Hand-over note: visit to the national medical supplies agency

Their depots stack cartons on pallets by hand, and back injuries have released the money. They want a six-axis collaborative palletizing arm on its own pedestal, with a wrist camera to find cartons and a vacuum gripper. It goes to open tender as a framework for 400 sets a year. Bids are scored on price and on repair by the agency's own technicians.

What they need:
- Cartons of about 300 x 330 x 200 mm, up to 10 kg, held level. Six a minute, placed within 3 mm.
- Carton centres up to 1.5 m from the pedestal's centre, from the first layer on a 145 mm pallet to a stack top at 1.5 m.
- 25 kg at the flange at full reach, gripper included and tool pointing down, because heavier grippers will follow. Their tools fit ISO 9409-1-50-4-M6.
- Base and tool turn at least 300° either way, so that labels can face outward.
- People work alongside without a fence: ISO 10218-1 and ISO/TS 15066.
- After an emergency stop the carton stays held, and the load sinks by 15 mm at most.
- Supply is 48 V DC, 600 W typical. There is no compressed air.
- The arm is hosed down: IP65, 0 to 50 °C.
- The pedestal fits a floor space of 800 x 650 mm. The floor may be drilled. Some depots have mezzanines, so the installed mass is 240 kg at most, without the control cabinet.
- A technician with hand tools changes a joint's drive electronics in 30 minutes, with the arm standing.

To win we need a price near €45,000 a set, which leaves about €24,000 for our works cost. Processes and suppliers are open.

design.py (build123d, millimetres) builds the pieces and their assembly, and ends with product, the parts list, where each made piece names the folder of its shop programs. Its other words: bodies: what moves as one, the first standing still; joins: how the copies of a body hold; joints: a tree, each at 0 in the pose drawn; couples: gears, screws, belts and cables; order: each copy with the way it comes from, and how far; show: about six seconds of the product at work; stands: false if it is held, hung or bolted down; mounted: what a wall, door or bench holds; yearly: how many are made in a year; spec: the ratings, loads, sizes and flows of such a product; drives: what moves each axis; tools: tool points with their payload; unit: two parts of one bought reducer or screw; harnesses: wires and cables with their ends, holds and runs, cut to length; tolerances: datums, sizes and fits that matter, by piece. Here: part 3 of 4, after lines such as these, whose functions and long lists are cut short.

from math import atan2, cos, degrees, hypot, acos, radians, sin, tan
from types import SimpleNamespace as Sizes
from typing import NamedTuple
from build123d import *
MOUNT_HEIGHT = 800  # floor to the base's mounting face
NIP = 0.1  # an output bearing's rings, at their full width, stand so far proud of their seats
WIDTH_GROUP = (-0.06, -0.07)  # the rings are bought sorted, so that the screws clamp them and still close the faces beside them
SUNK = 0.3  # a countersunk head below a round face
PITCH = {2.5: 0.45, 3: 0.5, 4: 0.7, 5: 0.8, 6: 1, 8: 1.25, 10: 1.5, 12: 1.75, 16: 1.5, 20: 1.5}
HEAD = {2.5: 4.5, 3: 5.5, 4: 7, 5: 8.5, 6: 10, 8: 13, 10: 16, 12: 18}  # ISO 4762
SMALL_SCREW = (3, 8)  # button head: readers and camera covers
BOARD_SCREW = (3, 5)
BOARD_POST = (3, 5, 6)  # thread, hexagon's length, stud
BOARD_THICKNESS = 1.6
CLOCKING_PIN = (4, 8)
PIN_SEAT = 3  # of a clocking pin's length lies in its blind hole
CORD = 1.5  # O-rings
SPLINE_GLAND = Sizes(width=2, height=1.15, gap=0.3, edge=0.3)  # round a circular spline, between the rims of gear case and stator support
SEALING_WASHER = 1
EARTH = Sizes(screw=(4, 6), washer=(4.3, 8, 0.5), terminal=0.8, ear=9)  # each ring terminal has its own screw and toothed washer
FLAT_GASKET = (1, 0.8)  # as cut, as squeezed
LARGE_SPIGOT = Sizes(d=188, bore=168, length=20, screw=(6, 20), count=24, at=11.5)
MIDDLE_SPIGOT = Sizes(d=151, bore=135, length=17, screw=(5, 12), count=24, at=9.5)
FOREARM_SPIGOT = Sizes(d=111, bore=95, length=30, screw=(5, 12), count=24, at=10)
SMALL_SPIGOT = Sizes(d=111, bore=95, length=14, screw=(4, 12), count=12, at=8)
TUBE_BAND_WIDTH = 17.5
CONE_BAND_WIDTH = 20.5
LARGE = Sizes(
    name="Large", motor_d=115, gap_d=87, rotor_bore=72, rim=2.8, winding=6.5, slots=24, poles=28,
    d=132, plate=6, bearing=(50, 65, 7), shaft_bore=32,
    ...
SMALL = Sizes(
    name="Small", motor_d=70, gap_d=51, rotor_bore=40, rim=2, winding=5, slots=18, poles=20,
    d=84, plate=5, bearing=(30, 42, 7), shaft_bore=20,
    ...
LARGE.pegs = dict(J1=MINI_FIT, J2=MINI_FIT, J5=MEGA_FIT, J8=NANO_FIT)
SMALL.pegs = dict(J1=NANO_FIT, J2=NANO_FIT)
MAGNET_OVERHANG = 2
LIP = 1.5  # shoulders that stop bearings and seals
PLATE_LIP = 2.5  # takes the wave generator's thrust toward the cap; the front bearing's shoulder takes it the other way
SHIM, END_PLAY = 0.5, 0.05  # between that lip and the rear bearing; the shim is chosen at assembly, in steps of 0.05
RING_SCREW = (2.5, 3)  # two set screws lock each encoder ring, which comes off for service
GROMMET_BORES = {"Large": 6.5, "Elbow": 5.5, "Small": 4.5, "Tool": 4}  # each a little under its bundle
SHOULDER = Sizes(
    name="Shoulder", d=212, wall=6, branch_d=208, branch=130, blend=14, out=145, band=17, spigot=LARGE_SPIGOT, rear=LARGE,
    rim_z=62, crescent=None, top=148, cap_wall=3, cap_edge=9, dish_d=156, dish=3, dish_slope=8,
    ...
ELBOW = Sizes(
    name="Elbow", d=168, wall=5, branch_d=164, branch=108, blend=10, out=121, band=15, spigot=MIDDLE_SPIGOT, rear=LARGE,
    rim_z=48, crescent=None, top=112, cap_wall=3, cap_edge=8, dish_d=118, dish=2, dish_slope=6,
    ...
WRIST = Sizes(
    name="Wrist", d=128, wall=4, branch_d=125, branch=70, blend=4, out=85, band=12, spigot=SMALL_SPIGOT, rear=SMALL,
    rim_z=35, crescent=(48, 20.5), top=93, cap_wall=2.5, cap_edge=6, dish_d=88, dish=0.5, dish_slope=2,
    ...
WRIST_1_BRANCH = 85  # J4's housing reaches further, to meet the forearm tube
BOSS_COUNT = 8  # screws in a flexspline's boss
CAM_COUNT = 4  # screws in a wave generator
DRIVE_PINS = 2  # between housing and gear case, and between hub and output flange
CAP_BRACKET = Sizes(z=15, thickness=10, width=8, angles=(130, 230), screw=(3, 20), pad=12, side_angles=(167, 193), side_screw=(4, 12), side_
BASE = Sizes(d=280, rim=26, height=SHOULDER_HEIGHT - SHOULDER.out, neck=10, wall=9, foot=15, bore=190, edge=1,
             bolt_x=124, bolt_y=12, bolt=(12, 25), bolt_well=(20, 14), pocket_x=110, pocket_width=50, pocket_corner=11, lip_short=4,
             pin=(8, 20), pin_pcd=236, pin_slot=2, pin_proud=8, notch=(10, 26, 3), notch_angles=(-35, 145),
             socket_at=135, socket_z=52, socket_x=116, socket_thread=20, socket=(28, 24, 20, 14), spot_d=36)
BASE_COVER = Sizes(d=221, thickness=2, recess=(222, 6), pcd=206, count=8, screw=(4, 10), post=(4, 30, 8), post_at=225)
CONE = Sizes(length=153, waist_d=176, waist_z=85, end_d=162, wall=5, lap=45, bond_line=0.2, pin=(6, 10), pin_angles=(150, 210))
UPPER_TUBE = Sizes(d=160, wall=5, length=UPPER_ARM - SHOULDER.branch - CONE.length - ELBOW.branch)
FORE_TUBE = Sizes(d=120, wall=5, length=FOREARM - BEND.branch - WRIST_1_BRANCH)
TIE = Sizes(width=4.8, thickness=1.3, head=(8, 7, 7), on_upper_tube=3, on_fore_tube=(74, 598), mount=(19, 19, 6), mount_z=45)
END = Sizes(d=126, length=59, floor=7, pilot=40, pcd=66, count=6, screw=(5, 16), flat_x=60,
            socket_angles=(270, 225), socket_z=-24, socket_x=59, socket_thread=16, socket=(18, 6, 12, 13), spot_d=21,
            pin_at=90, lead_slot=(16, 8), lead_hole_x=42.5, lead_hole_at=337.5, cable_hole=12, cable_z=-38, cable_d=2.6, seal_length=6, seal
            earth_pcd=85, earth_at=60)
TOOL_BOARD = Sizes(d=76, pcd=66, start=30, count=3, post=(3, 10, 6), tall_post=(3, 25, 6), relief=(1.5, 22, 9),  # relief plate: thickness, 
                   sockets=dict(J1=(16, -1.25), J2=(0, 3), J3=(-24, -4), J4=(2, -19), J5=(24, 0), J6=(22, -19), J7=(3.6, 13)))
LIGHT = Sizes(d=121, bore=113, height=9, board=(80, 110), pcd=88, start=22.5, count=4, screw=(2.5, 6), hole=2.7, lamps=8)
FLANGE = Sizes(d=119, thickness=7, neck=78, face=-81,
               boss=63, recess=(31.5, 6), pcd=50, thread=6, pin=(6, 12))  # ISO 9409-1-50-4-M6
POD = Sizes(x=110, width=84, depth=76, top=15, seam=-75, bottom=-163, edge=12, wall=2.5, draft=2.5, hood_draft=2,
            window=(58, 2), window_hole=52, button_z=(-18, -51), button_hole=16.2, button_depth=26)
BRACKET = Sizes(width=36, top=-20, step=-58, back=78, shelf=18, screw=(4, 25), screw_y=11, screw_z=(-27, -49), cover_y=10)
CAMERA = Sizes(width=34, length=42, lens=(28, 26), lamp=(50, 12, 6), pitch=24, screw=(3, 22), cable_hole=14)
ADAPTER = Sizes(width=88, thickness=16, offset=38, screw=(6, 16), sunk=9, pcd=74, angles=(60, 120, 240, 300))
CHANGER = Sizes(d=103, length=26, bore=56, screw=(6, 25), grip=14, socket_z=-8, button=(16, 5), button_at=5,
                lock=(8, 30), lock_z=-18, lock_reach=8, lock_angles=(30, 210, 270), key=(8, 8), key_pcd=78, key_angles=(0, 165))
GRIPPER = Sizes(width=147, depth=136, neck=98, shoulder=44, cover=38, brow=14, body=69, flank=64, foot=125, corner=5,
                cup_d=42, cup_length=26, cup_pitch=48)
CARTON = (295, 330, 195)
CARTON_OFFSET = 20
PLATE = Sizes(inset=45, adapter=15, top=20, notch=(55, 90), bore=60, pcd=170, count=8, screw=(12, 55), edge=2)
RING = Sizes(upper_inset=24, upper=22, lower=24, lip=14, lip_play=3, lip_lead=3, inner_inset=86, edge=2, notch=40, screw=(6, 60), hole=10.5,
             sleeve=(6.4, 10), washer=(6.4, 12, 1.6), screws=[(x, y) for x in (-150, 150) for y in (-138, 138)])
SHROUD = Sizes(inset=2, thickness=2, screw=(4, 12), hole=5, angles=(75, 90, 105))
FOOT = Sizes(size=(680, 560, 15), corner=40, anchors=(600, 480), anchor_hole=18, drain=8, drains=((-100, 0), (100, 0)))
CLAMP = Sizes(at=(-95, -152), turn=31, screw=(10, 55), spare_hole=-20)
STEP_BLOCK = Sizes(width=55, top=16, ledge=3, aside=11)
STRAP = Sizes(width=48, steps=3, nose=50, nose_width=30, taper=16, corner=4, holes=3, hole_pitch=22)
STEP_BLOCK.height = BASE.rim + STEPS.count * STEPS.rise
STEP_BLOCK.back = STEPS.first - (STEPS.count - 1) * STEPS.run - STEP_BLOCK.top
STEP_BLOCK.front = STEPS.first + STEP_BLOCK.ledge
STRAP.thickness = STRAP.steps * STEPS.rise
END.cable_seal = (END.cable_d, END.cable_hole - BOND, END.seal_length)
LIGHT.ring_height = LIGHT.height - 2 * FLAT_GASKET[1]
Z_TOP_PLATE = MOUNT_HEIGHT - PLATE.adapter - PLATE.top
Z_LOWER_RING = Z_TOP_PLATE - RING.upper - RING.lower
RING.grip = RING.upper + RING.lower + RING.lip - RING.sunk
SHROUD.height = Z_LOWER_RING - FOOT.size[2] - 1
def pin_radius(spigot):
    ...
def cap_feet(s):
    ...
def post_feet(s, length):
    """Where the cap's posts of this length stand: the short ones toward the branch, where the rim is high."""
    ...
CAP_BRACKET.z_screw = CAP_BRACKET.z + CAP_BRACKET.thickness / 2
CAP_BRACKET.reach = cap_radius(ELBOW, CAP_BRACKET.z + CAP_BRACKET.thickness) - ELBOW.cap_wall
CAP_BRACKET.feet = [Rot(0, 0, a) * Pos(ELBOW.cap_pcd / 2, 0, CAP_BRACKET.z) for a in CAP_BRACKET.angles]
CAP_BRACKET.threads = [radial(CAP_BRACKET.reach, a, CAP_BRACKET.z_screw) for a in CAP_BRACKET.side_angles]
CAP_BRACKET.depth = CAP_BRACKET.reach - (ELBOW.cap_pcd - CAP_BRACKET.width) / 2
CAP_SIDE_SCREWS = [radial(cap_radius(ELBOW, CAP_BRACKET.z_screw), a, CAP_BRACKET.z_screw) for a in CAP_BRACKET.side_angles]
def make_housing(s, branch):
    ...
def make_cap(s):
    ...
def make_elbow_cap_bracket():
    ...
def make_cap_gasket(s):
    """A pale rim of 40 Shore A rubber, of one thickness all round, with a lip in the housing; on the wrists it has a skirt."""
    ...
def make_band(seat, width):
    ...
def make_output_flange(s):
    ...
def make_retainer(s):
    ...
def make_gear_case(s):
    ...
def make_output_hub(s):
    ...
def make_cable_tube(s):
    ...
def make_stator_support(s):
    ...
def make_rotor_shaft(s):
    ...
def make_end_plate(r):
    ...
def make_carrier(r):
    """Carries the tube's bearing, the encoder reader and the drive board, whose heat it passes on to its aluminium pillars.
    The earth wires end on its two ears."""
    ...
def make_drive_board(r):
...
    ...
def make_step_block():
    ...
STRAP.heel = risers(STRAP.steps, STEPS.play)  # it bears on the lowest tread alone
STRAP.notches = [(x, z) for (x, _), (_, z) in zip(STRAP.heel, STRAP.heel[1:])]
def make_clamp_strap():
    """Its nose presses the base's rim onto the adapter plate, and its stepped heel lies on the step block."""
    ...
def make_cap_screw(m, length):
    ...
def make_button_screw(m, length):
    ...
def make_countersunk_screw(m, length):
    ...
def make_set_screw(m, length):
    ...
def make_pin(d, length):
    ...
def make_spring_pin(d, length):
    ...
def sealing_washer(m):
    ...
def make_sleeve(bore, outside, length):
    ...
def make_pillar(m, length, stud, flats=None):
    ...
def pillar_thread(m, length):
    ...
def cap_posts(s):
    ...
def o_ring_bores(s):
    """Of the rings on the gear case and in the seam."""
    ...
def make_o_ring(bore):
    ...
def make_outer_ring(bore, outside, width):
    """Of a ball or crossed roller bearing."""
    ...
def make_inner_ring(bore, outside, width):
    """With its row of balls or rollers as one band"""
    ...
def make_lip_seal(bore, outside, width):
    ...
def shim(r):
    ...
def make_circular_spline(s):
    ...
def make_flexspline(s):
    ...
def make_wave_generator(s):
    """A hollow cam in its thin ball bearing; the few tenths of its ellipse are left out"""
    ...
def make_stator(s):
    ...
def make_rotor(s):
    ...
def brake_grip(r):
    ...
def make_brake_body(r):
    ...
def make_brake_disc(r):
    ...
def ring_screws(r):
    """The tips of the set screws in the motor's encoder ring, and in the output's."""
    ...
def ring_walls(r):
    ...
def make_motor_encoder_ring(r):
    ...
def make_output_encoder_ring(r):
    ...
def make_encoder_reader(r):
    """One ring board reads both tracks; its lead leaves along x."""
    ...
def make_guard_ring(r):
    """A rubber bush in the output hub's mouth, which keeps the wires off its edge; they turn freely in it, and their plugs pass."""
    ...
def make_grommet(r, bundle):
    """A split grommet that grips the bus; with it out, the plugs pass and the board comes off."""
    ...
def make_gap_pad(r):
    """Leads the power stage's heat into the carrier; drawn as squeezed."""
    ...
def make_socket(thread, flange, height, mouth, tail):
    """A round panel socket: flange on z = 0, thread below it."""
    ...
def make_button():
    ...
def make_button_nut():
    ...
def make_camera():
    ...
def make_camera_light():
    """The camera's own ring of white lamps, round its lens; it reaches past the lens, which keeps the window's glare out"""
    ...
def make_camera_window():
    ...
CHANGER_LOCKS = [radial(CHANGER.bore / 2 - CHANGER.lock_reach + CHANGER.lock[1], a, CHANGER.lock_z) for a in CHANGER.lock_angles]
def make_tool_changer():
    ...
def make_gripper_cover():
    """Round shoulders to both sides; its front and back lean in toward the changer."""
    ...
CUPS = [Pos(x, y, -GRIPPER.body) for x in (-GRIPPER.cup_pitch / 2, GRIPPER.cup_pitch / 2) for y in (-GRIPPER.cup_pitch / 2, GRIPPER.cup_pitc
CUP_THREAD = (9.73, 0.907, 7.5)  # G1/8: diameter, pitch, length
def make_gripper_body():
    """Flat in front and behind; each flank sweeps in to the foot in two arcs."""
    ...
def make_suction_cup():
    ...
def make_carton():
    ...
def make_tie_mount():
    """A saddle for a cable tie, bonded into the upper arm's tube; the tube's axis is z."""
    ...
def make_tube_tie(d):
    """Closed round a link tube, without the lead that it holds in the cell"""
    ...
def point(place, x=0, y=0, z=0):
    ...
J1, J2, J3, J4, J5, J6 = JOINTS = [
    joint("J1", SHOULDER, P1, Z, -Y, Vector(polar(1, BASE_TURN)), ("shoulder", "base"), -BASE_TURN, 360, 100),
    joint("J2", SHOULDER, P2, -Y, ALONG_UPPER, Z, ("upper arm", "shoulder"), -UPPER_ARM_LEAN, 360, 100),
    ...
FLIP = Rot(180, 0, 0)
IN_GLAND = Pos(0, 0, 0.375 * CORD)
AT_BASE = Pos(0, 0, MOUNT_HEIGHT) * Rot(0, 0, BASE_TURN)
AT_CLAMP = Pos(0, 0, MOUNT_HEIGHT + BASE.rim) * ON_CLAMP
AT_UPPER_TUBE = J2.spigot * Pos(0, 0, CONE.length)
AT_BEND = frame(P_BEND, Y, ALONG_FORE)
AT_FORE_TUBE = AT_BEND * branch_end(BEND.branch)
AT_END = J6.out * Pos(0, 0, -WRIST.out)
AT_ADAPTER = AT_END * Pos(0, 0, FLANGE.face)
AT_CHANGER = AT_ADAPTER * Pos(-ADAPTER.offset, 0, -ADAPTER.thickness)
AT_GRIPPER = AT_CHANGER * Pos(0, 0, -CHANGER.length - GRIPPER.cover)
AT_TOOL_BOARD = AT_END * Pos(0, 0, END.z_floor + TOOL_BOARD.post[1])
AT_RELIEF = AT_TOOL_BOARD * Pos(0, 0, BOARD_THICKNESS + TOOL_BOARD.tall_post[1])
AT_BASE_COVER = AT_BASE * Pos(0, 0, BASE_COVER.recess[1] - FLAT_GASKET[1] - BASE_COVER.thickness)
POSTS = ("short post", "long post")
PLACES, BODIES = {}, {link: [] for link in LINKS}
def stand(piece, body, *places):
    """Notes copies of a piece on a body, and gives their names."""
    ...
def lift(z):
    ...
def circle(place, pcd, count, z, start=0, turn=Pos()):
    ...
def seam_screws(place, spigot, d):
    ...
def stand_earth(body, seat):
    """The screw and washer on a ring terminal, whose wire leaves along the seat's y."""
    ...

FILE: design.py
def stand_module(j):
    """The copies in one joint module, by their role."""
    s, r, (fixed, output), rotor = j.size, j.size.rear, j.bodies, f"{j.name} rotor"
    h, o = j.frame, j.out
    back, out_back = h * lift(s.z_back), o * lift(s.z_back)
    own = {
        "cap": (fixed, h), "cap gasket": (fixed, h),
        "sealing washer": (fixed, *[h * p * lift(s.cap_wall) for p in cap_feet(s)]),
        "cap screw": (fixed, *[h * p * lift(s.cap_wall + SEALING_WASHER) for p in cap_feet(s)]),
        "gear case": (fixed, h), "retainer": (fixed, h), "stator support": (fixed, h), "circular spline": (fixed, h),
        **{role: (fixed, *[h * p for p in post_feet(s, length)]) for role, length in zip(POSTS, s.posts)},
        "case O-ring": (fixed, h * lift(s.z_bearing) * IN_GLAND),
        "spline O-ring": (fixed, h * lift(s.z_gland + SPLINE_GLAND.height / 2)),
        "case screw": (fixed, *circle(h, s.case_pcd, s.case_count, s.z_bearing - s.retainer, 0, FLIP)),
        "spline screw": (fixed, *circle(h, s.spline_pcd, s.spline_count, s.z_spline_screw, 15, FLIP)),
        "output seal": (fixed, h * lift(s.z_retainer + LIP)),
        "output bearing outer ring": (fixed, h * lift(s.z_bearing)),
        "output bearing inner ring": (output, o * lift(s.z_bearing)),
        "output hub": (output, o), "output flange": (output, o), "cable tube": (output, o), "flexspline": (output, o),
        "flange screw": (output, *circle(o, s.hub_pcd, s.hub_count, s.z_bearing - s.floor, 0, FLIP)),
        "flexspline screw": (output, *circle(o, s.boss_pcd, BOSS_COUNT, s.z_cup + s.boss[2], 22.5)),
        "seam O-ring": (output, o * lift(-s.out) * IN_GLAND),
        "seam screw": (output, *seam_screws(o * lift(-s.out), s.spigot, s.band_seat)),
        "band": (output, o * lift(s.z_web - s.band)),
        "shaft seal": (fixed, h * lift(s.z_nose_seal + s.nose_seal[2]) * FLIP),
        "front bearing outer ring": (fixed, h * lift(s.z_nose_bearing)),
        "front bearing inner ring": (rotor, h * lift(s.z_nose_bearing)),
        "rotor shaft": (rotor, h), "wave generator": (rotor, h),
        "wave generator screw": (rotor, *circle(h, s.cam_pcd, CAM_COUNT, s.z_spline + 0.3, 0, FLIP)),
        "motor stator": (fixed, h * lift(s.z_stack)),
        "motor rotor": (rotor, h * lift(s.z_stack - MAGNET_OVERHANG))}
    behind = {
        "end plate": (fixed, back), "carrier": (fixed, back * lift(r.z_carrier)),
        "rear bearing outer ring": (fixed, back * lift(r.z_bearing)),
        "rear bearing inner ring": (rotor, back * lift(r.z_bearing)),
        "shim": (fixed, back * lift(r.plate - PLATE_LIP - SHIM)),
        "pillar": (fixed, *circle(back, r.pillar_pcd, 4, r.plate)),
        "carrier screw": (fixed, *circle(back, r.pillar_pcd, 4, r.z_deck)),
        "brake screw": (fixed, *circle(back, r.brake_pcd, 3, r.plate + brake_grip(r), 15)),
        "motor encoder ring": (rotor, back), "output encoder ring": (output, out_back),
        "encoder reader": (fixed, back * lift(r.z_reader) * Rot(0, 0, r.reader_at)),
        "tube bearing outer ring": (fixed, back * lift(r.z_carrier)),
        "tube bearing inner ring": (output, out_back * lift(r.z_carrier)),
        "drive board": (fixed, back * lift(r.z_board)),
        "thermal pad": (fixed, back * lift(r.z_deck)), "guard ring": (output, o * lift(s.z_hub)),
        "tube seal": (rotor, h * lift(s.z_tube_seal) * FLIP)}
    common = {
        "Reader screw": (fixed, *circle(back, r.reader_pcd, 2, r.z_reader, r.reader_at + 90, FLIP)),
        "Board post": (fixed, *circle(back, r.board_pcd, 4, r.z_deck, 45)),
        "Board screw": (fixed, *circle(back, r.board_pcd, 4, r.z_board + BOARD_THICKNESS, 45)),
        "Clocking pin": (output, o * Pos(pin_radius(s.spigot), 0, s.z_web + PIN_SEAT - CLOCKING_PIN[1]))}
    pin, half = f"{s.name} drive pin", s.pin[1] / 2
    return {"housing": stand(j.housing, fixed, h),
            "case pin": stand(pin, fixed, *circle(h, s.case_pcd, DRIVE_PINS, s.z_ledge - half, 180 / s.case_count)),
            "hub pin": stand(pin, output, *circle(o, s.hub_pcd, DRIVE_PINS, s.z_bearing + NIP - half, 180 / s.hub_count)),
            "grommet": stand("Tool grommet" if j is J6 else "Elbow grommet" if j is J3 else f"{r.name} grommet", fixed, back * lift(r.z_board)),
            "brake body": stand(f"{s.brake} brake body", fixed, back * lift(r.plate)),
            "brake disc": stand(f"{s.brake} brake disc", rotor, back * lift(r.plate)),
            "motor ring screw": stand("Encoder ring screw", rotor, *[back * p * lift(RING_SCREW[1]) for p in ring_screws(r)[0]]),
            "output ring screw": stand("Encoder ring screw", output, *[out_back * p * lift(RING_SCREW[1]) for p in ring_screws(r)[1]]),
            **{role: stand(f"{s.name} {role}", *where) for role, where in own.items()},
            **{role: stand(f"{r.name} {role}", *where) for role, where in behind.items()},
            **{piece.lower(): stand(piece, *where) for piece, where in common.items()}}


for j in JOINTS:
    j.has = stand_module(j)
    j.branch_earth, j.shaft_earth = [stand_earth(j.bodies[0], *circle(j.frame, j.size.rear.earth_pcd, 1, j.size.z_back + j.size.rear.z_deck, angle))
                                     for angle in j.size.rear.earth_at]
SOCKET_EARTH, BASE_EARTH = [stand_earth("base", AT_BASE * seat) for seat in BASE_EARTHS]
TOOL_EARTH = stand_earth("tool", *circle(AT_END, END.earth_pcd, 1, END.z_floor, END.earth_at))

TIES = [AT_UPPER_TUBE * lift(TIE.on_upper_tube) * Rot(0, 0, 180), AT_FORE_TUBE * lift(TIE.on_fore_tube[0]) * FLIP, AT_FORE_TUBE * lift(TIE.on_fore_tube[1])]
RING_SEATS = [PEDESTAL * Pos(*p, Z_TOP_PLATE - RING.grip) for p in RING.screws]  # steel sleeves keep the preload off the plastic
HAS = {piece: stand(piece, *where) for piece, where in {
    "Pedestal foot": ("base", PEDESTAL),
    "Pedestal column": ("base", lift(FOOT.size[2])),
    "Pedestal head": ("base", lift(Z_TOP_PLATE)),
    "Shroud": ("base", PEDESTAL * lift(Z_LOWER_RING - 1)),
    "Shroud screw": ("base", *[PEDESTAL * p for p in shroud_screws(Z_LOWER_RING - RING.lip / 2)]),
    "Lower ring": ("base", PEDESTAL * lift(Z_LOWER_RING)),
    "Upper ring": ("base", PEDESTAL * lift(Z_LOWER_RING + RING.lower)),
    "Ring sleeve": ("base", *RING_SEATS),
    "Ring washer": ("base", *[p * FLIP for p in RING_SEATS]),
    "Ring screw": ("base", *[p * FLIP * lift(RING.washer[2]) for p in RING_SEATS]),
    "Top plate": ("base", PEDESTAL * lift(Z_TOP_PLATE)),
    "Adapter plate": ("base", PEDESTAL * lift(MOUNT_HEIGHT)),
    "Column screw": ("base", *[lift(MOUNT_HEIGHT - SUNK) * p for p in COLUMN_SCREWS]),
    "Step block": ("base", AT_CLAMP * Pos(0, STEP_BLOCK.aside)),
    "Step block dowel": ("base", ON_BLOCK_PIN * lift(MOUNT_HEIGHT + BASE.pin_proud - BASE.pin[1])),
    "Clamp strap": ("base", AT_CLAMP),
    "Clamp screw": ("base", AT_CLAMP * lift(STRAP.thickness)),
    "Base": ("base", AT_BASE),
    "Base gasket": ("base", AT_BASE * lift(BASE_COVER.recess[1] - FLAT_GASKET[1])),
    "Base cover": ("base", AT_BASE_COVER),
    "Base cover screw": ("base", *[AT_BASE_COVER * Pos(*p) * FLIP for h in BASE_COVER.holes[:2] for p in h.points]),
    "Base cable post": ("base", *circle(AT_BASE, BASE_COVER.pcd, 1, BASE.foot, BASE_COVER.post_at)),
    "Base bolt": ("base", *[AT_BASE * p * lift(-BASE.bolt_well[1]) for p in base_bolts()]),
    "Base dowel": ("base", *[AT_BASE * Pos(*p, BASE.pin_proud - BASE.pin[1]) for p in BASE_PINS.points]),
    "Base socket": ("base", AT_BASE * BASE_SOCKET),
    "Upper arm cone": ("upper arm", J2.spigot),
    "Shoulder seam O-ring": ("upper arm", J2.spigot * IN_GLAND),
    "Elbow seam O-ring": ("upper arm", J3.spigot * IN_GLAND),
    "Wrist seam O-ring": ("forearm", AT_FORE_TUBE * IN_GLAND, J4.spigot * IN_GLAND),
    "Cone screw": ("upper arm", *seam_screws(J2.spigot, LARGE_SPIGOT, SHOULDER.band_seat)),
    "Cone band": ("upper arm", J2.spigot),
    "Upper arm tube": ("upper arm", AT_UPPER_TUBE),
    "Upper arm dowel": ("upper arm", *[AT_UPPER_TUBE * p * lift(-CONE.pin[1]) for p in CONE_PINS]),
    "Upper arm screw": ("upper arm", *seam_screws(J3.spigot, MIDDLE_SPIGOT, UPPER_TUBE.d)),
    "Upper arm band": ("upper arm", J3.spigot),
    "Upper arm cable tie": ("upper arm", TIES[0]),
    "Tie mount": ("upper arm", J3.spigot * lift(TIE.mount_z)),
    "Elbow cap bracket": ("upper arm", J3.frame),
    "Elbow cap bracket screw": ("upper arm", *[J3.frame * p * lift(CAP_BRACKET.thickness) for p in CAP_BRACKET.feet]),
    "Elbow cap side washer": ("upper arm", *[J3.frame * p for p in CAP_SIDE_SCREWS]),
    "Elbow cap side screw": ("upper arm", *[J3.frame * p * lift(SEALING_WASHER) for p in CAP_SIDE_SCREWS]),
    "Forearm elbow": ("forearm", AT_BEND),
    "Forearm tube": ("forearm", AT_FORE_TUBE),
    "Forearm root screw": ("forearm", *seam_screws(AT_FORE_TUBE, FOREARM_SPIGOT, FORE_TUBE.d)),
    "Forearm tip screw": ("forearm", *seam_screws(J4.spigot, SMALL_SPIGOT, FORE_TUBE.d)),
    "Forearm band": ("forearm", AT_FORE_TUBE, J4.spigot),
    "Forearm cable tie": ("forearm", *TIES[1:]),
    "End module": ("tool", AT_END),
    "Tool socket": ("tool", *[AT_END * p for p in TOOL_SOCKETS]),
    "Tool board": ("tool", AT_TOOL_BOARD),
    "Tool board post": ("tool", *circle(AT_END, TOOL_BOARD.pcd, TOOL_BOARD.count, END.z_floor, TOOL_BOARD.start)),
    "Strain relief post": ("tool", *circle(AT_TOOL_BOARD, TOOL_BOARD.pcd, TOOL_BOARD.count, BOARD_THICKNESS, TOOL_BOARD.start)),
    "Strain relief plate": ("tool", AT_RELIEF),
    "Tool grommet": ("tool", AT_RELIEF),
    "Tool board screw": ("tool", *circle(AT_RELIEF, TOOL_BOARD.pcd, TOOL_BOARD.count, TOOL_BOARD.relief[0], TOOL_BOARD.start)),
    "Camera cable seal": ("tool", AT_END * CAMERA_WAY * lift(-BRACKET_NECK - END.seal_depth)),
    "Light board": ("tool", AT_END * lift(-END.length) * FLIP),
    "Light board screw": ("tool", *circle(AT_END, LIGHT.pcd, LIGHT.count, -END.length - BOARD_THICKNESS, LIGHT.start, FLIP)),
    "Light ring": ("tool", AT_END * lift(FLANGE.z_top + FLAT_GASKET[1])),
    "Light ring gasket": ("tool", AT_END * lift(-END.length - FLAT_GASKET[1]), AT_END * lift(FLANGE.z_top + FLAT_GASKET[1]) * FLIP),
    "Tool flange": ("tool", AT_END),
    "Clocking pin": ("tool", *circle(AT_END, END.pcd, 1, -END.length - PIN_SEAT, END.pin_at)),
    "Tool flange screw": ("tool", *circle(AT_END, END.pcd, END.count, END.z_floor)),
    "Camera bracket": ("tool", AT_END),
    "Camera bracket screw": ("tool", *[AT_END * p for p in BRACKET_SCREWS]),
    "Camera": ("tool", AT_END * Pos(POD.x, 0, SHELF_BOTTOM)),
    "Camera light": ("tool", AT_END * Pos(POD.x, 0, SHELF_BOTTOM)),
    "Camera screw": ("tool", *[AT_END * p for p in CAMERA_SCREWS]),
    "Camera cover": ("tool", AT_END),
    "Camera hood": ("tool", AT_END),
    "Camera window": ("tool", AT_END * Pos(POD.x, 0, POD.bottom + POD.wall)),
    "Camera cover screw": ("tool", *[AT_END * p for p in COVER_SCREWS + HOOD_SCREWS]),
    "Button": ("tool", *[AT_END * p for p in BUTTONS]),
    "Button nut": ("tool", *[AT_END * p * lift(-POD.wall) for p in BUTTONS]),
    "Gripper adapter": ("tool", AT_ADAPTER),
    "Gripper adapter screw": ("tool", *circle(AT_ADAPTER, FLANGE.pcd, 4, ADAPTER.sunk - ADAPTER.thickness, 45, FLIP)),
    "Tool dowel": ("tool", AT_ADAPTER * Pos(FLANGE.pcd / 2, 0, -FLANGE.pin[1] / 2), AT_CHANGER * Pos(-FLANGE.pcd / 2, 0, -FLANGE.pin[1] / 2)),
    "Tool changer": ("tool", AT_CHANGER),
    "Tool changer screw": ("tool", *[AT_ADAPTER * p * lift(-ADAPTER.thickness - CHANGER.grip) * FLIP for p in CHANGER_SCREWS]),
    "Tool changer set screw": ("tool", *[AT_CHANGER * p for p in CHANGER_LOCKS]),
    "Gripper cover": ("tool", AT_CHANGER * lift(-CHANGER.length)),
    "Gripper body": ("tool", AT_GRIPPER),
    "Suction cup": ("tool", *[AT_GRIPPER * p for p in CUPS]),
    "Carton": ("tool", AT_GRIPPER * Pos(CARTON_OFFSET, 0, -GRIPPER.body - GRIPPER.cup_length))}.items()}


def copies(piece, shape):
    return [place * shape for place in PLACES[piece]]


if __name__ == "__main__":
    assembly = Compound(children=[
        *copies("Shoulder housing", make_housing(SHOULDER, SHOULDER.branch)),  # Shoulder housing
        *copies("Shoulder cap", make_cap(SHOULDER)),  # Shoulder cap
        *copies("Shoulder cap gasket", make_cap_gasket(SHOULDER)),  # Shoulder cap gasket
        *copies("Shoulder cap screw", make_cap_screw(*SHOULDER.cap_screw)),  # Shoulder cap screw
        *copies("Shoulder band", make_band(SHOULDER.band_seat, SHOULDER.band)),  # Shoulder band
        *copies("Shoulder seam screw", make_countersunk_screw(*SHOULDER.spigot.screw)),  # Shoulder seam screw
        *copies("Shoulder seam O-ring", make_o_ring(o_ring_bores(SHOULDER)[1])),  # Shoulder seam O-ring
        *copies("Shoulder output flange", make_output_flange(SHOULDER)),  # Shoulder output flange
        *copies("Shoulder flange screw", make_cap_screw(*SHOULDER.hub_screw)),  # Shoulder flange screw
        *copies("Shoulder retainer", make_retainer(SHOULDER)),  # Shoulder retainer
        *copies("Shoulder output seal", make_lip_seal(*SHOULDER.seal)),  # Shoulder output seal
        *copies("Shoulder output bearing outer ring", make_outer_ring(*SHOULDER.bearing)),  # Shoulder output bearing outer ring
        *copies("Shoulder output bearing inner ring", make_inner_ring(*SHOULDER.bearing)),  # Shoulder output bearing inner ring
        *copies("Shoulder output hub", make_output_hub(SHOULDER)),  # Shoulder output hub

        *copies("Shoulder cable tube", make_cable_tube(SHOULDER)),  # Shoulder cable tube
        *copies("Shoulder gear case", make_gear_case(SHOULDER)),  # Shoulder gear case
        *copies("Shoulder case O-ring", make_o_ring(o_ring_bores(SHOULDER)[0])),  # Shoulder case O-ring
        *copies("Shoulder case screw", make_cap_screw(*SHOULDER.case_screw)),  # Shoulder case screw
        *copies("Shoulder flexspline", make_flexspline(SHOULDER)),  # Shoulder flexspline
        *copies("Shoulder flexspline screw", make_cap_screw(*SHOULDER.boss_screw)),  # Shoulder flexspline screw
        *copies("Shoulder circular spline", make_circular_spline(SHOULDER)),  # Shoulder circular spline
        *copies("Shoulder spline O-ring", make_o_ring(SHOULDER.spline[0])),  # Shoulder spline O-ring
        *copies("Shoulder spline screw", make_cap_screw(*SHOULDER.spline_screw)),  # Shoulder spline screw
        *copies("Shoulder wave generator", make_wave_generator(SHOULDER)),  # Shoulder wave generator
        *copies("Shoulder wave generator screw", make_cap_screw(*SHOULDER.cam_screw)),  # Shoulder wave generator screw
        *copies("Shoulder stator support", make_stator_support(SHOULDER)),  # Shoulder stator support
        *copies("Shoulder shaft seal", make_lip_seal(*SHOULDER.nose_seal)),  # Shoulder shaft seal
        *copies("Shoulder front bearing outer ring", make_outer_ring(*SHOULDER.nose_bearing)),  # Shoulder front bearing outer ring
        *copies("Shoulder front bearing inner ring", make_inner_ring(*SHOULDER.nose_bearing)),  # Shoulder front bearing inner ring
        *copies("Shoulder rotor shaft", make_rotor_shaft(SHOULDER)),  # Shoulder rotor shaft
        *copies("Shoulder motor stator", make_stator(SHOULDER)),  # Shoulder motor stator
        *copies("Shoulder motor rotor", make_rotor(SHOULDER)),  # Shoulder motor rotor
        *copies("Shoulder drive pin", make_spring_pin(*SHOULDER.pin)),  # Shoulder drive pin
        *copies("Shoulder short post", make_pillar(*cap_posts(SHOULDER)[0])),  # Shoulder short post
        *copies("Shoulder long post", make_pillar(*cap_posts(SHOULDER)[1])),  # Shoulder long post
        *copies("Shoulder sealing washer", make_sleeve(*sealing_washer(SHOULDER.cap_screw[0]))),  # Shoulder sealing washer
        *copies("Elbow housing", make_housing(ELBOW, ELBOW.branch)),  # Elbow housing
        *copies("Elbow cap", make_cap(ELBOW)),  # Elbow cap
        *copies("Elbow cap gasket", make_cap_gasket(ELBOW)),  # Elbow cap gasket
        *copies("Elbow cap screw", make_cap_screw(*ELBOW.cap_screw)),  # Elbow cap screw
        *copies("Elbow band", make_band(ELBOW.band_seat, ELBOW.band)),  # Elbow band
        *copies("Elbow seam screw", make_countersunk_screw(*ELBOW.spigot.screw)),  # Elbow seam screw
        *copies("Elbow seam O-ring", make_o_ring(o_ring_bores(ELBOW)[1])),  # Elbow seam O-ring
        *copies("Elbow output flange", make_output_flange(ELBOW)),  # Elbow output flange
        *copies("Elbow flange screw", make_cap_screw(*ELBOW.hub_screw)),  # Elbow flange screw
        *copies("Elbow retainer", make_retainer(ELBOW)),  # Elbow retainer
        *copies("Elbow output seal", make_lip_seal(*ELBOW.seal)),  # Elbow output seal
        *copies("Elbow output bearing outer ring", make_outer_ring(*ELBOW.bearing)),  # Elbow output bearing outer ring
        *copies("Elbow output bearing inner ring", make_inner_ring(*ELBOW.bearing)),  # Elbow output bearing inner ring
        *copies("Elbow output hub", make_output_hub(ELBOW)),  # Elbow output hub
        *copies("Elbow cable tube", make_cable_tube(ELBOW)),  # Elbow cable tube
        *copies("Elbow gear case", make_gear_case(ELBOW)),  # Elbow gear case
        *copies("Elbow case O-ring", make_o_ring(o_ring_bores(ELBOW)[0])),  # Elbow case O-ring
        *copies("Elbow case screw", make_cap_screw(*ELBOW.case_screw)),  # Elbow case screw
        *copies("Elbow flexspline", make_flexspline(ELBOW)),  # Elbow flexspline
        *copies("Elbow flexspline screw", make_cap_screw(*ELBOW.boss_screw)),  # Elbow flexspline screw
        *copies("Elbow circular spline", make_circular_spline(ELBOW)),  # Elbow circular spline
        *copies("Elbow spline O-ring", make_o_ring(ELBOW.spline[0])),  # Elbow spline O-ring
        *copies("Elbow spline screw", make_cap_screw(*ELBOW.spline_screw)),  # Elbow spline screw
        *copies("Elbow wave generator", make_wave_generator(ELBOW)),  # Elbow wave generator
        *copies("Elbow wave generator screw", make_cap_screw(*ELBOW.cam_screw)),  # Elbow wave generator screw
        *copies("Elbow stator support", make_stator_support(ELBOW)),  # Elbow stator support
        *copies("Elbow shaft seal", make_lip_seal(*ELBOW.nose_seal)),  # Elbow shaft seal
        *copies("Elbow front bearing outer ring", make_outer_ring(*ELBOW.nose_bearing)),  # Elbow front bearing outer ring
        *copies("Elbow front bearing inner ring", make_inner_ring(*ELBOW.nose_bearing)),  # Elbow front bearing inner ring
        *copies("Elbow rotor shaft", make_rotor_shaft(ELBOW)),  # Elbow rotor shaft
        *copies("Elbow motor stator", make_stator(ELBOW)),  # Elbow motor stator
        *copies("Elbow motor rotor", make_rotor(ELBOW)),  # Elbow motor rotor
        *copies("Elbow drive pin", make_spring_pin(*ELBOW.pin)),  # Elbow drive pin
        *copies("Elbow short post", make_pillar(*cap_posts(ELBOW)[0])),  # Elbow short post
        *copies("Elbow cap bracket", make_elbow_cap_bracket()),  # Elbow cap bracket
        *copies("Elbow cap bracket screw", make_cap_screw(*CAP_BRACKET.screw)),  # Elbow cap bracket screw
        *copies("Elbow cap side washer", make_sleeve(*sealing_washer(CAP_BRACKET.side_screw[0]))),  # Elbow cap side washer
        *copies("Elbow cap side screw", make_button_screw(*CAP_BRACKET.side_screw)),  # Elbow cap side screw
        *copies("Elbow sealing washer", make_sleeve(*sealing_washer(ELBOW.cap_screw[0]))),  # Elbow sealing washer
        *copies("Wrist housing", make_housing(WRIST, WRIST.branch)),  # Wrist housing
        *copies("Wrist cap", make_cap(WRIST)),  # Wrist cap
        *copies("Wrist cap gasket", make_cap_gasket(WRIST)),  # Wrist cap gasket
        *copies("Wrist cap screw", make_cap_screw(*WRIST.cap_screw)),  # Wrist cap screw
        *copies("Wrist band", make_band(WRIST.band_seat, WRIST.band)),  # Wrist band
        *copies("Wrist seam screw", make_countersunk_screw(*WRIST.spigot.screw)),  # Wrist seam screw
        *copies("Wrist seam O-ring", make_o_ring(o_ring_bores(WRIST)[1])),  # Wrist seam O-ring
        *copies("Wrist output flange", make_output_flange(WRIST)),  # Wrist output flange
        *copies("Wrist flange screw", make_cap_screw(*WRIST.hub_screw)),  # Wrist flange screw
        *copies("Wrist retainer", make_retainer(WRIST)),  # Wrist retainer
        *copies("Wrist output seal", make_lip_seal(*WRIST.seal)),  # Wrist output seal
        *copies("Wrist output bearing outer ring", make_outer_ring(*WRIST.bearing)),  # Wrist output bearing outer ring
        *copies("Wrist output bearing inner ring", make_inner_ring(*WRIST.bearing)),  # Wrist output bearing inner ring
        *copies("Wrist output hub", make_output_hub(WRIST)),  # Wrist output hub
        *copies("Wrist cable tube", make_cable_tube(WRIST)),  # Wrist cable tube
        *copies("Wrist gear case", make_gear_case(WRIST)),  # Wrist gear case
        *copies("Wrist case O-ring", make_o_ring(o_ring_bores(WRIST)[0])),  # Wrist case O-ring
        *copies("Wrist case screw", make_cap_screw(*WRIST.case_screw)),  # Wrist case screw
        *copies("Wrist flexspline", make_flexspline(WRIST)),  # Wrist flexspline
        *copies("Wrist flexspline screw", make_cap_screw(*WRIST.boss_screw)),  # Wrist flexspline screw
        *copies("Wrist circular spline", make_circular_spline(WRIST)),  # Wrist circular spline
        *copies("Wrist spline O-ring", make_o_ring(WRIST.spline[0])),  # Wrist spline O-ring
        *copies("Wrist spline screw", make_cap_screw(*WRIST.spline_screw)),  # Wrist spline screw
        *copies("Wrist wave generator", make_wave_generator(WRIST)),  # Wrist wave generator
        *copies("Wrist wave generator screw", make_cap_screw(*WRIST.cam_screw)),  # Wrist wave generator screw
        *copies("Wrist stator support", make_stator_support(WRIST)),  # Wrist stator support
        *copies("Wrist shaft seal", make_lip_seal(*WRIST.nose_seal)),  # Wrist shaft seal
        *copies("Wrist front bearing outer ring", make_outer_ring(*WRIST.nose_bearing)),  # Wrist front bearing outer ring
        *copies("Wrist front bearing inner ring", make_inner_ring(*WRIST.nose_bearing)),  # Wrist front bearing inner ring
        *copies("Wrist rotor shaft", make_rotor_shaft(WRIST)),  # Wrist rotor shaft
        *copies("Wrist motor stator", make_stator(WRIST)),  # Wrist motor stator
        *copies("Wrist motor rotor", make_rotor(WRIST)),  # Wrist motor rotor
        *copies("Wrist drive pin", make_spring_pin(*WRIST.pin)),  # Wrist drive pin
        *copies("Wrist short post", make_pillar(*cap_posts(WRIST)[0])),  # Wrist short post
        *copies("Wrist long post", make_pillar(*cap_posts(WRIST)[1])),  # Wrist long post
        *copies("Wrist sealing washer", make_sleeve(*sealing_washer(WRIST.cap_screw[0]))),  # Wrist sealing washer
        *copies("Large end plate", make_end_plate(LARGE)),  # Large end plate
        *copies("Large rear bearing outer ring", make_outer_ring(*LARGE.bearing)),  # Large rear bearing outer ring
        *copies("Large rear bearing inner ring", make_inner_ring(*LARGE.bearing)),  # Large rear bearing inner ring
        *copies("Large shim", make_sleeve(*shim(LARGE))),  # Large shim
        *copies("Large carrier", make_carrier(LARGE)),  # Large carrier
        *copies("Large pillar", make_pillar(*LARGE.pillar)),  # Large pillar
        *copies("Large carrier screw", make_button_screw(*LARGE.pillar_screw)),  # Large carrier screw
        *copies("Large brake body", make_brake_body(LARGE)),  # Large brake body
        *copies("Large brake disc", make_brake_disc(LARGE)),  # Large brake disc
        *copies("Elbow brake body", make_brake_body(LARGE)),  # Elbow brake body
        *copies("Elbow brake disc", make_brake_disc(LARGE)),  # Elbow brake disc
        *copies("Large brake screw", make_cap_screw(*LARGE.brake_screw)),  # Large brake screw
        *copies("Large motor encoder ring", make_motor_encoder_ring(LARGE)),  # Large motor encoder ring
        *copies("Large output encoder ring", make_output_encoder_ring(LARGE)),  # Large output encoder ring
        *copies("Large encoder reader", make_encoder_reader(LARGE)),  # Large encoder reader
        *copies("Large tube bearing outer ring", make_outer_ring(*LARGE.tube_bearing)),  # Large tube bearing outer ring
        *copies("Large tube bearing inner ring", make_inner_ring(*LARGE.tube_bearing)),  # Large tube bearing inner ring
        *copies("Large drive board", make_drive_board(LARGE)),  # Large drive board
        *copies("Large grommet", make_grommet(LARGE, GROMMET_BORES["Large"])),  # Large grommet
        *copies("Elbow grommet", make_grommet(LARGE, GROMMET_BORES["Elbow"])),  # Elbow grommet
        *copies("Large guard ring", make_guard_ring(LARGE)),  # Large guard ring
        *copies("Large thermal pad", make_gap_pad(LARGE)),  # Large thermal pad
        *copies("Large tube seal", make_lip_seal(*LARGE.tube_seal)),  # Large tube seal
        *copies("Small end plate", make_end_plate(SMALL)),  # Small end plate
        *copies("Small rear bearing outer ring", make_outer_ring(*SMALL.bearing)),  # Small rear bearing outer ring
        *copies("Small rear bearing inner ring", make_inner_ring(*SMALL.bearing)),  # Small rear bearing inner ring
        *copies("Small shim", make_sleeve(*shim(SMALL))),  # Small shim
        *copies("Small carrier", make_carrier(SMALL)),  # Small carrier
        *copies("Small pillar", make_pillar(*SMALL.pillar)),  # Small pillar
        *copies("Small carrier screw", make_button_screw(*SMALL.pillar_screw)),  # Small carrier screw
        *copies("Small brake body", make_brake_body(SMALL)),  # Small brake body
        *copies("Small brake disc", make_brake_disc(SMALL)),  # Small brake disc
        *copies("Small brake screw", make_cap_screw(*SMALL.brake_screw)),  # Small brake screw
        *copies("Small motor encoder ring", make_motor_encoder_ring(SMALL)),  # Small motor encoder ring
        *copies("Small output encoder ring", make_output_encoder_ring(SMALL)),  # Small output encoder ring
        *copies("Small encoder reader", make_encoder_reader(SMALL)),  # Small encoder reader
        *copies("Small tube bearing outer ring", make_outer_ring(*SMALL.tube_bearing)),  # Small tube bearing outer ring
        *copies("Small tube bearing inner ring", make_inner_ring(*SMALL.tube_bearing)),  # Small tube bearing inner ring
        *copies("Small drive board", make_drive_board(SMALL)),  # Small drive board
        *copies("Small grommet", make_grommet(SMALL, GROMMET_BORES["Small"])),  # Small grommet
        *copies("Small guard ring", make_guard_ring(SMALL)),  # Small guard ring
        *copies("Small thermal pad", make_gap_pad(SMALL)),  # Small thermal pad
        *copies("Small tube seal", make_lip_seal(*SMALL.tube_seal)),  # Small tube seal
        *copies("Long wrist housing", make_housing(WRIST, WRIST_1_BRANCH)),  # Long wrist housing
        *copies("Reader screw", make_button_screw(*SMALL_SCREW)),  # Reader screw
        *copies("Encoder ring screw", make_set_screw(*RING_SCREW)),  # Encoder ring screw
        *copies("Board post", make_pillar(*BOARD_POST)),  # Board post
        *copies("Board screw", make_button_screw(*BOARD_SCREW)),  # Board screw
        *copies("Clocking pin", make_spring_pin(*CLOCKING_PIN)),  # Clocking pin
        *copies("Earth screw", make_button_screw(*EARTH.screw)),  # Earth screw
        *copies("Earth washer", make_sleeve(*EARTH.washer)),  # Earth washer
        *copies("Pedestal foot", make_pedestal_foot()),  # Pedestal foot
        *copies("Pedestal column", make_pedestal_column()),  # Pedestal column
        *copies("Pedestal head", make_pedestal_head()),  # Pedestal head
        *copies("Shroud", make_shroud()),  # Shroud
        *copies("Shroud screw", make_button_screw(*SHROUD.screw)),  # Shroud screw
        *copies("Lower ring", make_lower_ring()),  # Lower ring
        *copies("Upper ring", make_upper_ring()),  # Upper ring
        *copies("Ring screw", make_cap_screw(*RING.screw)),  # Ring screw
        *copies("Ring sleeve", make_sleeve(*RING.sleeve, RING.grip)),  # Ring sleeve
        *copies("Ring washer", make_sleeve(*RING.washer)),  # Ring washer
        *copies("Top plate", make_top_plate()),  # Top plate
        *copies("Adapter plate", make_adapter_plate()),  # Adapter plate
        *copies("Column screw", make_countersunk_screw(*PLATE.screw)),  # Column screw
        *copies("Step block", make_step_block()),  # Step block
        *copies("Clamp strap", make_clamp_strap()),  # Clamp strap
        *copies("Clamp screw", make_cap_screw(*CLAMP.screw)),  # Clamp screw
        *copies("Base", make_base()),  # Base
        *copies("Base gasket", make_base_gasket()),  # Base gasket
        *copies("Base cover", make_base_cover()),  # Base cover
        *copies("Base cover screw", make_button_screw(*BASE_COVER.screw)),  # Base cover screw
        *copies("Base cable post", make_pillar(*BASE_COVER.post)),  # Base cable post
        *copies("Base bolt", make_cap_screw(*BASE.bolt)),  # Base bolt
        *copies("Base dowel", make_pin(*BASE.pin)),  # Base dowel
        *copies("Step block dowel", make_pin(*BASE.pin)),  # Step block dowel
        *copies("Base socket", make_socket(BASE.socket_thread, *BASE.socket)),  # Base socket
        *copies("Upper arm cone", make_upper_arm_cone()),  # Upper arm cone
        *copies("Cone screw", make_countersunk_screw(*LARGE_SPIGOT.screw)),  # Cone screw
        *copies("Cone band", make_band(SHOULDER.band_seat, CONE_BAND_WIDTH)),  # Cone band
        *copies("Upper arm tube", make_upper_arm_tube()),  # Upper arm tube
        *copies("Upper arm dowel", make_pin(*CONE.pin)),  # Upper arm dowel
        *copies("Upper arm screw", make_countersunk_screw(*MIDDLE_SPIGOT.screw)),  # Upper arm screw
        *copies("Upper arm band", make_band(UPPER_TUBE.d, TUBE_BAND_WIDTH)),  # Upper arm band
        *copies("Upper arm cable tie", make_tube_tie(UPPER_TUBE.d)),  # Upper arm cable tie
        *copies("Tie mount", make_tie_mount()),  # Tie mount
        *copies("Forearm elbow", make_forearm_elbow()),  # Forearm elbow
        *copies("Forearm tube", make_forearm_tube()),  # Forearm tube
        *copies("Forearm root screw", make_countersunk_screw(*FOREARM_SPIGOT.screw)),  # Forearm root screw
        *copies("Forearm tip screw", make_countersunk_screw(*SMALL_SPIGOT.screw)),  # Forearm tip screw
        *copies("Forearm band", make_band(FORE_TUBE.d, TUBE_BAND_WIDTH)),  # Forearm band
        *copies("Forearm cable tie", make_tube_tie(FORE_TUBE.d)),  # Forearm cable tie
        *copies("End module", make_end_module()),  # End module
        *copies("Tool socket", make_socket(END.socket_thread, *END.socket)),  # Tool socket
        *copies("Tool board", make_tool_board()),  # Tool board
        *copies("Tool board post", make_pillar(*TOOL_BOARD.post)),  # Tool board post
        *copies("Tool board screw", make_button_screw(*BOARD_SCREW)),  # Tool board screw
        *copies("Light board", make_light_board()),  # Light board
        *copies("Light board screw", make_button_screw(*LIGHT.screw)),  # Light board screw
        *copies("Strain relief post", make_pillar(*TOOL_BOARD.tall_post)),  # Strain relief post
        *copies("Strain relief plate", make_strain_relief_plate()),  # Strain relief plate
        *copies("Tool grommet", make_grommet(SMALL, GROMMET_BORES["Tool"])),  # Tool grommet
        *copies("Camera cable seal", make_sleeve(*END.cable_seal)),  # Camera cable seal
        *copies("Light ring", make_light_ring()),  # Light ring
        *copies("Light ring gasket", make_light_ring_gasket()),  # Light ring gasket
        *copies("Tool flange", make_tool_flange()),  # Tool flange
        *copies("Tool flange screw", make_cap_screw(*END.screw)),  # Tool flange screw
        *copies("Camera bracket", make_camera_bracket()),  # Camera bracket
        *copies("Camera bracket screw", make_cap_screw(*BRACKET.screw)),  # Camera bracket screw
        *copies("Camera", make_camera()),  # Camera
        *copies("Camera light", make_camera_light()),  # Camera light
        *copies("Camera screw", make_cap_screw(*CAMERA.screw)),  # Camera screw
        *copies("Camera cover", make_camera_cover()),  # Camera cover
        *copies("Camera hood", make_camera_hood()),  # Camera hood
        *copies("Camera window", make_camera_window()),  # Camera window
        *copies("Camera cover screw", make_button_screw(*SMALL_SCREW)),  # Camera cover screw
        *copies("Button", make_button()),  # Button
        *copies("Button nut", make_button_nut()),  # Button nut
        *copies("Gripper adapter", make_gripper_adapter()),  # Gripper adapter
        *copies("Gripper adapter screw", make_cap_screw(*ADAPTER.screw)),  # Gripper adapter screw
        *copies("Tool dowel", make_pin(*FLANGE.pin)),  # Tool dowel
        *copies("Tool changer", make_tool_changer()),  # Tool changer
        *copies("Tool changer screw", make_cap_screw(*CHANGER.screw)),  # Tool changer screw
        *copies("Tool changer set screw", make_set_screw(*CHANGER.lock)),  # Tool changer set screw
        *copies("Gripper cover", make_gripper_cover()),  # Gripper cover
        *copies("Gripper body", make_gripper_body()),  # Gripper body
        *copies("Suction cup", make_suction_cup()),  # Suction cup
        *copies("Carton", make_carton()),  # Carton
    ])


# ================================================================ pieces
ALU, HARD_ALU, CAST_ALU, SHEET_ALU = "aluminium 6061-T6", "aluminium 7075-T6", "aluminium A356", "aluminium 5052-H32"
STEEL, RUBBER = "mild steel S235", "rubber EPDM"
GREY, PALE = "#626266", "#c4c5c8"


def made(**kinds):
    return {name: {"folder": name.lower().replace(" ", "_"), "material": material, "finish": finish} for name, (material, finish) in kinds.items()}


def bought(name, material, finish, grams, **more):
    return {"bought": name, "material": material, "finish": finish, "grams": round(grams, 1), **more}


def screw(standard, size, locked=True, sealed=False):
    """Thread lock also seals the tapped holes that run through a wall; it is kept away from PC-ABS and acrylic, which it cracks.
    Screws whose heads lie outside an O-ring come with a sealing coat under the head."""
    grade = "12.9" if standard == "ISO4762" else "45H" if standard == "ISO4026" else "10.9"
    return {"bought": f"{standard} M{size[0]}x{size[1]}", "material": f"steel {grade}" + ", thread lock" * locked + ", sealed under the head" * sealed}


def seam_screw(spigot):
    return screw("ISO10642", spigot.screw, sealed=True)


def thread(male, d, z0, z1, x=0, y=0, pitch=None):
    return {"male": male, "d": d, "pitch": pitch or PITCH[d], "from": [x, y, z0], "to": [x, y, z1]}


def side_thread(d, place, z0, z1):
    return {"male": False, "d": d, "pitch": PITCH[d], "from": point(place, z=z0), "to": point(place, z=z1)}


def by(sizes):
    return " x ".join(str(v) for v in sizes)


def ring_volume(bore, outside, width):
    return (outside ** 2 - bore ** 2) * width * 0.785 / 1000


def bearing(name, kind, sizes, grade, density):
    return {f"{name} {ring} ring": bought(f"{kind} bearing {by(sizes)}, {grade}", "bearing steel", "ground steel", ring_volume(*sizes) * density / 2)
            for ring in ("outer", "inner")}


def ball_bearing(name, sizes, clearance):
    """They all lie on the dry side of the gear's seals, and carry their own grease."""
    return bearing(name, "sealed thin section ball", sizes, f"greased for life, {clearance} clearance", 5.4)


def lip_seal(sizes, rubber):
    return bought(f"slim rotary shaft seal {by(sizes)}, {rubber}", "rubber", "black rubber", ring_volume(*sizes) * 1.5)


def standoff(m, length, stud, flats=None, metal="steel"):
    finish, mm3_a_gram = ("zinc steel", 150) if metal == "steel" else (metal, 430)
    return bought(f"male-female hexagon standoff M{m} x {length} + {stud}, {metal}", metal, finish, (flats or HEAD[m]) ** 2 * length / mm3_a_gram,
                  threads=[thread(True, m, 0, -stud), thread(False, m, length, length - pillar_thread(m, length))])


def grommet(r, bundle):
    return bought(f"split rubber grommet for a {r.board_hole} mm hole, bore {bundle}", "rubber", "black rubber", 1)


def bonded_seal(m):
    return bought(f"bonded seal M{m}, {by(sealing_washer(m))}, nitrile", "steel", "blackened steel", 0.2)


def spring_pin(d, length):
    return bought(f"slotted spring pin ISO 8752 {d} x {length}, heavy duty", "spring steel", "blackened steel", ring_volume(0.6 * d, d, length) * 7.5)


def module_pieces(s):
    g, r, (case_ring, seam_ring) = s.grams, s.rear, o_ring_bores(s)
    gear = f"strain wave reducer, high-torque hollow cup set {s.gear}, {s.ratio} to 1, {s.gear_nm} N m"
    motor = f"frameless torque motor {r.motor_d} x {s.stack}, bore {r.rotor_bore}, {s.motor_nm} N m, 48 V"
    brake = f"spring-applied hollow shaft brake {s.brake_nm} N m, 48 V, {r.brake_d} x {r.brake_length}"
    kinds = {"housing": (CAST_ALU, f"{GREY} paint"), "cap": ("PC-ABS", f"{GREY} plastic"), "cap gasket": (RUBBER, f"{PALE} rubber"),
             "band": (RUBBER, "black rubber"), "output flange": (HARD_ALU, "anodised aluminium"), "retainer": (ALU, "aluminium"),
             "gear case": (ALU, "aluminium"), "output hub": (HARD_ALU, "aluminium"), "cable tube": ("steel C45", "blackened steel"),
             "stator support": (ALU, "aluminium"), "rotor shaft": ("alloy steel 42CrMo4", "blackened steel")}
    parts = {
        "circular spline": bought(gear, "cast iron", "grey steel", g["spline"]),
        "flexspline": bought(gear, "alloy steel", "bright steel", g["cup"]),
        "wave generator": bought(gear, "bearing steel", "bright steel", g["cam"]),
        "motor stator": bought(motor, "laminated silicon steel, potted copper", "copper", g["stator"]),
        "motor rotor": bought(motor, "steel ring with neodymium magnets", "nickel", g["rotor"]),
        **bearing("output bearing", "crossed roller", s.bearing, "both rings sorted to width {} / {}".format(*WIDTH_GROUP), 7),
        **ball_bearing("front bearing", s.nose_bearing, "C3"),
        "output seal": lip_seal(s.seal, "nbr, with dust lip"), "shaft seal": lip_seal(s.nose_seal, "fkm"),
        "case O-ring": {"bought": f"ORING {case_ring}x{CORD}"}, "seam O-ring": {"bought": f"ORING {seam_ring}x{CORD}"},
        "spline O-ring": {"bought": f"ORING {s.spline[0]}x{CORD}"},
        "drive pin": spring_pin(*s.pin), **{role: standoff(*post) for role, post in zip(POSTS, cap_posts(s))},
        "sealing washer": bonded_seal(s.cap_screw[0]),
        "cap screw": screw("ISO4762", s.cap_screw, locked=False), "case screw": screw("ISO4762", s.case_screw, sealed=True),
        "spline screw": screw("ISO4762", s.spline_screw), "flange screw": screw("ISO4762", s.hub_screw),
        "flexspline screw": screw("ISO4762", s.boss_screw), "wave generator screw": screw("ISO4762", s.cam_screw),
        "seam screw": seam_screw(s.spigot)}
    return {**made(**{f"{s.name} {role}": kind for role, kind in kinds.items()}), **{f"{s.name} {role}": p for role, p in parts.items()},
            f"{s.brake} brake body": bought(brake, STEEL, "zinc steel", r.grams["brake"]),
            f"{s.brake} brake disc": bought(brake, "steel with linings", "black linings", r.grams["disc"])}


def rear_pieces(r):
    g = r.grams
    encoder = f"dual magnetic ring encoder {r.ring_d}, incremental and absolute 19 bit, RS-485, 5 V"
    tapped = [[side_thread(RING_SCREW[0], p, wall, 0) for p in tips] for tips, wall in zip(ring_screws(r), ring_walls(r))]
    parts = {
        **ball_bearing("rear bearing", r.bearing, "C3"), **ball_bearing("tube bearing", r.tube_bearing, "normal"),
        "shim": bought(f"bearing shim ring {by(shim(r))}, selected from 0.3 to 0.7", "steel", "bright steel", ring_volume(*shim(r)) * 7.85),
        "pillar": standoff(*r.pillar, "aluminium"), "carrier screw": screw("ISO7380", r.pillar_screw), "brake screw": screw("ISO4762", r.brake_screw),
        "motor encoder ring": bought(encoder, "aluminium with a magnetic track", "blackened steel", g["ring"], threads=tapped[0]),
        "output encoder ring": bought(encoder, "aluminium with a magnetic track", "blackened steel", g["tube_ring"], threads=tapped[1]),
        "encoder reader": bought(encoder, "glass epoxy", "green plastic", g["reader"]),
        "grommet": grommet(r, GROMMET_BORES[r.name]),
        "thermal pad": bought(f"self-adhesive thermal gap pad {by(r.gap_pad[2:])} x {BOARD_POST[1] + 1}, 6 W/mK", "silicone", "grey rubber",
                              r.gap_pad[2] * r.gap_pad[3] / 80),
        "tube seal": lip_seal(r.tube_seal, "fkm"), "guard ring": bought(f"rubber edge bush for a {r.guard_seat} mm hole", "rubber", "black rubber", 1)}
    return {**made(**{f"{r.name} end plate": (ALU, "aluminium"), f"{r.name} carrier": (ALU, "aluminium"), f"{r.name} drive board": ("FR4", "green")}),
            **{f"{r.name} {role}": p for role, p in parts.items()}}


BUTTON, VACUUM = "sealed short-body push button, M16 barrel, 1 NO, 24 V 0.1 A", "electric vacuum gripper with its own pump, 24 V 0.6 A"
VISION = "sealed colour camera with its switched ring light, 5 megapixels, autofocus, single-pair Ethernet, 24 V 6 W"
PIECES = {
    **module_pieces(SHOULDER), **module_pieces(ELBOW), **module_pieces(WRIST), **rear_pieces(LARGE), **rear_pieces(SMALL),
    **made(**{
        "Long wrist housing": (CAST_ALU, f"{GREY} paint"), "Base": (CAST_ALU, "#a9a8ab paint"),
        "Upper arm cone": (CAST_ALU, f"{GREY} paint"), "Upper arm tube": (ALU, f"{GREY} paint"),
        "Forearm elbow": (CAST_ALU, f"{GREY} paint"), "Forearm tube": (ALU, f"{GREY} paint"),
        "Cone band": (RUBBER, "black rubber"), "Upper arm band": (RUBBER, "black rubber"), "Forearm band": (RUBBER, "black rubber"),
        "End module": (ALU, "anodised aluminium"), "Tool flange": (HARD_ALU, "anodised aluminium"), "Light ring": ("acrylic", "clear"),
        "Base cover": (SHEET_ALU, "aluminium"), "Base gasket": (RUBBER, "black rubber"), "Light ring gasket": (RUBBER, f"{PALE} rubber"),
        "Strain relief plate": (SHEET_ALU, "aluminium"), "Tool board": ("FR4", "green"), "Light board": ("FR4", "white"),
        "Camera bracket": (ALU, "anodised aluminium"), "Camera cover": ("PC-ABS", f"{PALE} plastic"), "Camera hood": ("PC-ABS", f"{PALE} plastic"),
        "Gripper adapter": (ALU, "anodised aluminium"), "Elbow cap bracket": (ALU, "aluminium"),
        "Step block": ("steel C45", "zinc steel"), "Clamp strap": ("steel C45", "zinc steel"),
        "Pedestal foot": (STEEL, "dark grey paint"), "Pedestal column": (STEEL, "dark grey paint"), "Pedestal head": (STEEL, "dark grey paint"),
        "Shroud": (SHEET_ALU, "anodised aluminium"), "Lower ring": ("HDPE", "black plastic"), "Upper ring": ("HDPE", "black plastic"),
        "Top plate": (ALU, "anodised aluminium"), "Adapter plate": (STEEL, "zinc steel")}),
    "Reader screw": screw("ISO7380", SMALL_SCREW), "Board screw": screw("ISO7380", BOARD_SCREW), "Board post": standoff(*BOARD_POST),
    "Clocking pin": spring_pin(*CLOCKING_PIN), "Encoder ring screw": screw("ISO4026", RING_SCREW),
    "Elbow cap bracket screw": screw("ISO4762", CAP_BRACKET.screw), "Elbow cap side washer": bonded_seal(CAP_BRACKET.side_screw[0]),
    "Elbow cap side screw": screw("ISO7380", CAP_BRACKET.side_screw, locked=False),
    "Upper arm dowel": {"bought": "ISO2338 {}x{}".format(*CONE.pin)},
    **{name: {"bought": "ISO2338 {}x{}".format(*BASE.pin)} for name in ("Base dowel", "Step block dowel")},
    "Tool dowel": {"bought": "ISO2338 {}x{}".format(*FLANGE.pin)},
    "Shroud screw": screw("ISO7380", SHROUD.screw, locked=False), "Ring screw": screw("ISO4762", RING.screw), "Column screw": screw("ISO10642", PLATE.screw),
    "Ring washer": {"bought": f"ISO7089 M{RING.screw[0]}"},
    "Ring sleeve": bought(f"spacer sleeve {by(RING.sleeve)} x {RING.grip}, steel", "steel", "zinc steel", ring_volume(*RING.sleeve, RING.grip) * 7.85),
    "Clamp screw": screw("ISO4762", CLAMP.screw), "Base bolt": screw("ISO4762", BASE.bolt),
    "Cone screw": seam_screw(LARGE_SPIGOT), "Upper arm screw": seam_screw(MIDDLE_SPIGOT),
    "Forearm root screw": seam_screw(FOREARM_SPIGOT), "Forearm tip screw": seam_screw(SMALL_SPIGOT),
    "Base cover screw": screw("ISO7380", BASE_COVER.screw), "Base cable post": standoff(*BASE_COVER.post),
    "Camera cable seal": bought("neutral-cure silicone potting, round the spread wires", "silicone", "black rubber", 0.8),
    "Elbow grommet": grommet(LARGE, GROMMET_BORES["Elbow"]), "Tool grommet": grommet(SMALL, GROMMET_BORES["Tool"]),
    "Earth screw": screw("ISO7380", EARTH.screw, locked=False),
    "Earth washer": bought(f"toothed lock washer DIN 6798 A, {by(EARTH.washer)}", "spring steel", "zinc steel", 0.1),
    "Strain relief post": standoff(*TOOL_BOARD.tall_post),
    "Tool board post": standoff(*TOOL_BOARD.post), "Tool board screw": screw("ISO7380", BOARD_SCREW),
    "Light board screw": screw("ISO7380", LIGHT.screw, locked=False), "Tool flange screw": screw("ISO4762", END.screw),
    "Camera bracket screw": screw("ISO4762", BRACKET.screw), "Camera screw": screw("ISO4762", CAMERA.screw),
    "Camera cover screw": screw("ISO7380", SMALL_SCREW, locked=False), "Gripper adapter screw": screw("ISO4762", ADAPTER.screw),
    "Tool changer screw": screw("ISO4762", CHANGER.screw), "Tool changer set screw": screw("ISO4026", CHANGER.lock),
    "Base socket": bought("circular connector M23 hybrid, 13 pins, panel, 30 A", "brass", "nickel", 70, threads=[thread(True, BASE.socket_thread, 0, -14)]),
    "Tool socket": bought("M12 panel socket, 8 pins, M16 x 1.5 body, 30 V 2 A", "brass", "black plastic", 21,
                          threads=[thread(True, END.socket_thread, 0, -13)]),
    "Button": bought(BUTTON, "stainless steel 304", "stainless steel", 16, threads=[thread(True, 16, 0, -15, pitch=1)]),
    "Button nut": bought(BUTTON, "nickel brass", "nickel", 2.4, threads=[thread(False, 16, 0, -3, pitch=1)]),
    "Camera light": bought(VISION, "aluminium", "white plastic", 25),
    "Camera": bought(VISION, "aluminium", "black paint", 110,
                     threads=[thread(False, CAMERA.screw[0], 0, -8, k * CAMERA.pitch / 2, k * CAMERA.pitch / 2) for k in (-1, 1)]),
    "Camera window": bought(f"glass window {by(POD.window)}", "glass", "clear", 7.6),
    "Tool changer": bought("manual tool changer, robot side, with 24 V and data contacts", "aluminium", "anodised aluminium", 300,
                           threads=[side_thread(CHANGER.lock[0], p, 1, CHANGER.lock_reach - CHANGER.lock[1]) for p in CHANGER_LOCKS]),
    "Gripper cover": bought(VACUUM, "aluminium", "black plastic", 400),
    "Gripper body": bought(VACUUM, "aluminium", f"{PALE} paint", 1500,
                           threads=[thread(False, CUP_THREAD[0], -GRIPPER.body, 10 - GRIPPER.body, *point(p)[:2], CUP_THREAD[1]) for p in CUPS]),
    "Suction cup": bought(f"bellows suction cup {GRIPPER.cup_d} mm, 1.5 folds, silicone, G1/8 male", "silicone rubber", "#e6d2cd rubber", 19,
                          threads=[thread(True, CUP_THREAD[0], 0, CUP_THREAD[2], pitch=CUP_THREAD[1])]),
    "Carton": bought(f"carton {by(CARTON)}", "card", "#c09068 paint", 4000, prop=True),
    "Tie mount": bought("cable tie mount 19 x 19, nylon, for bonding", "PA6", "white plastic", 1.3),
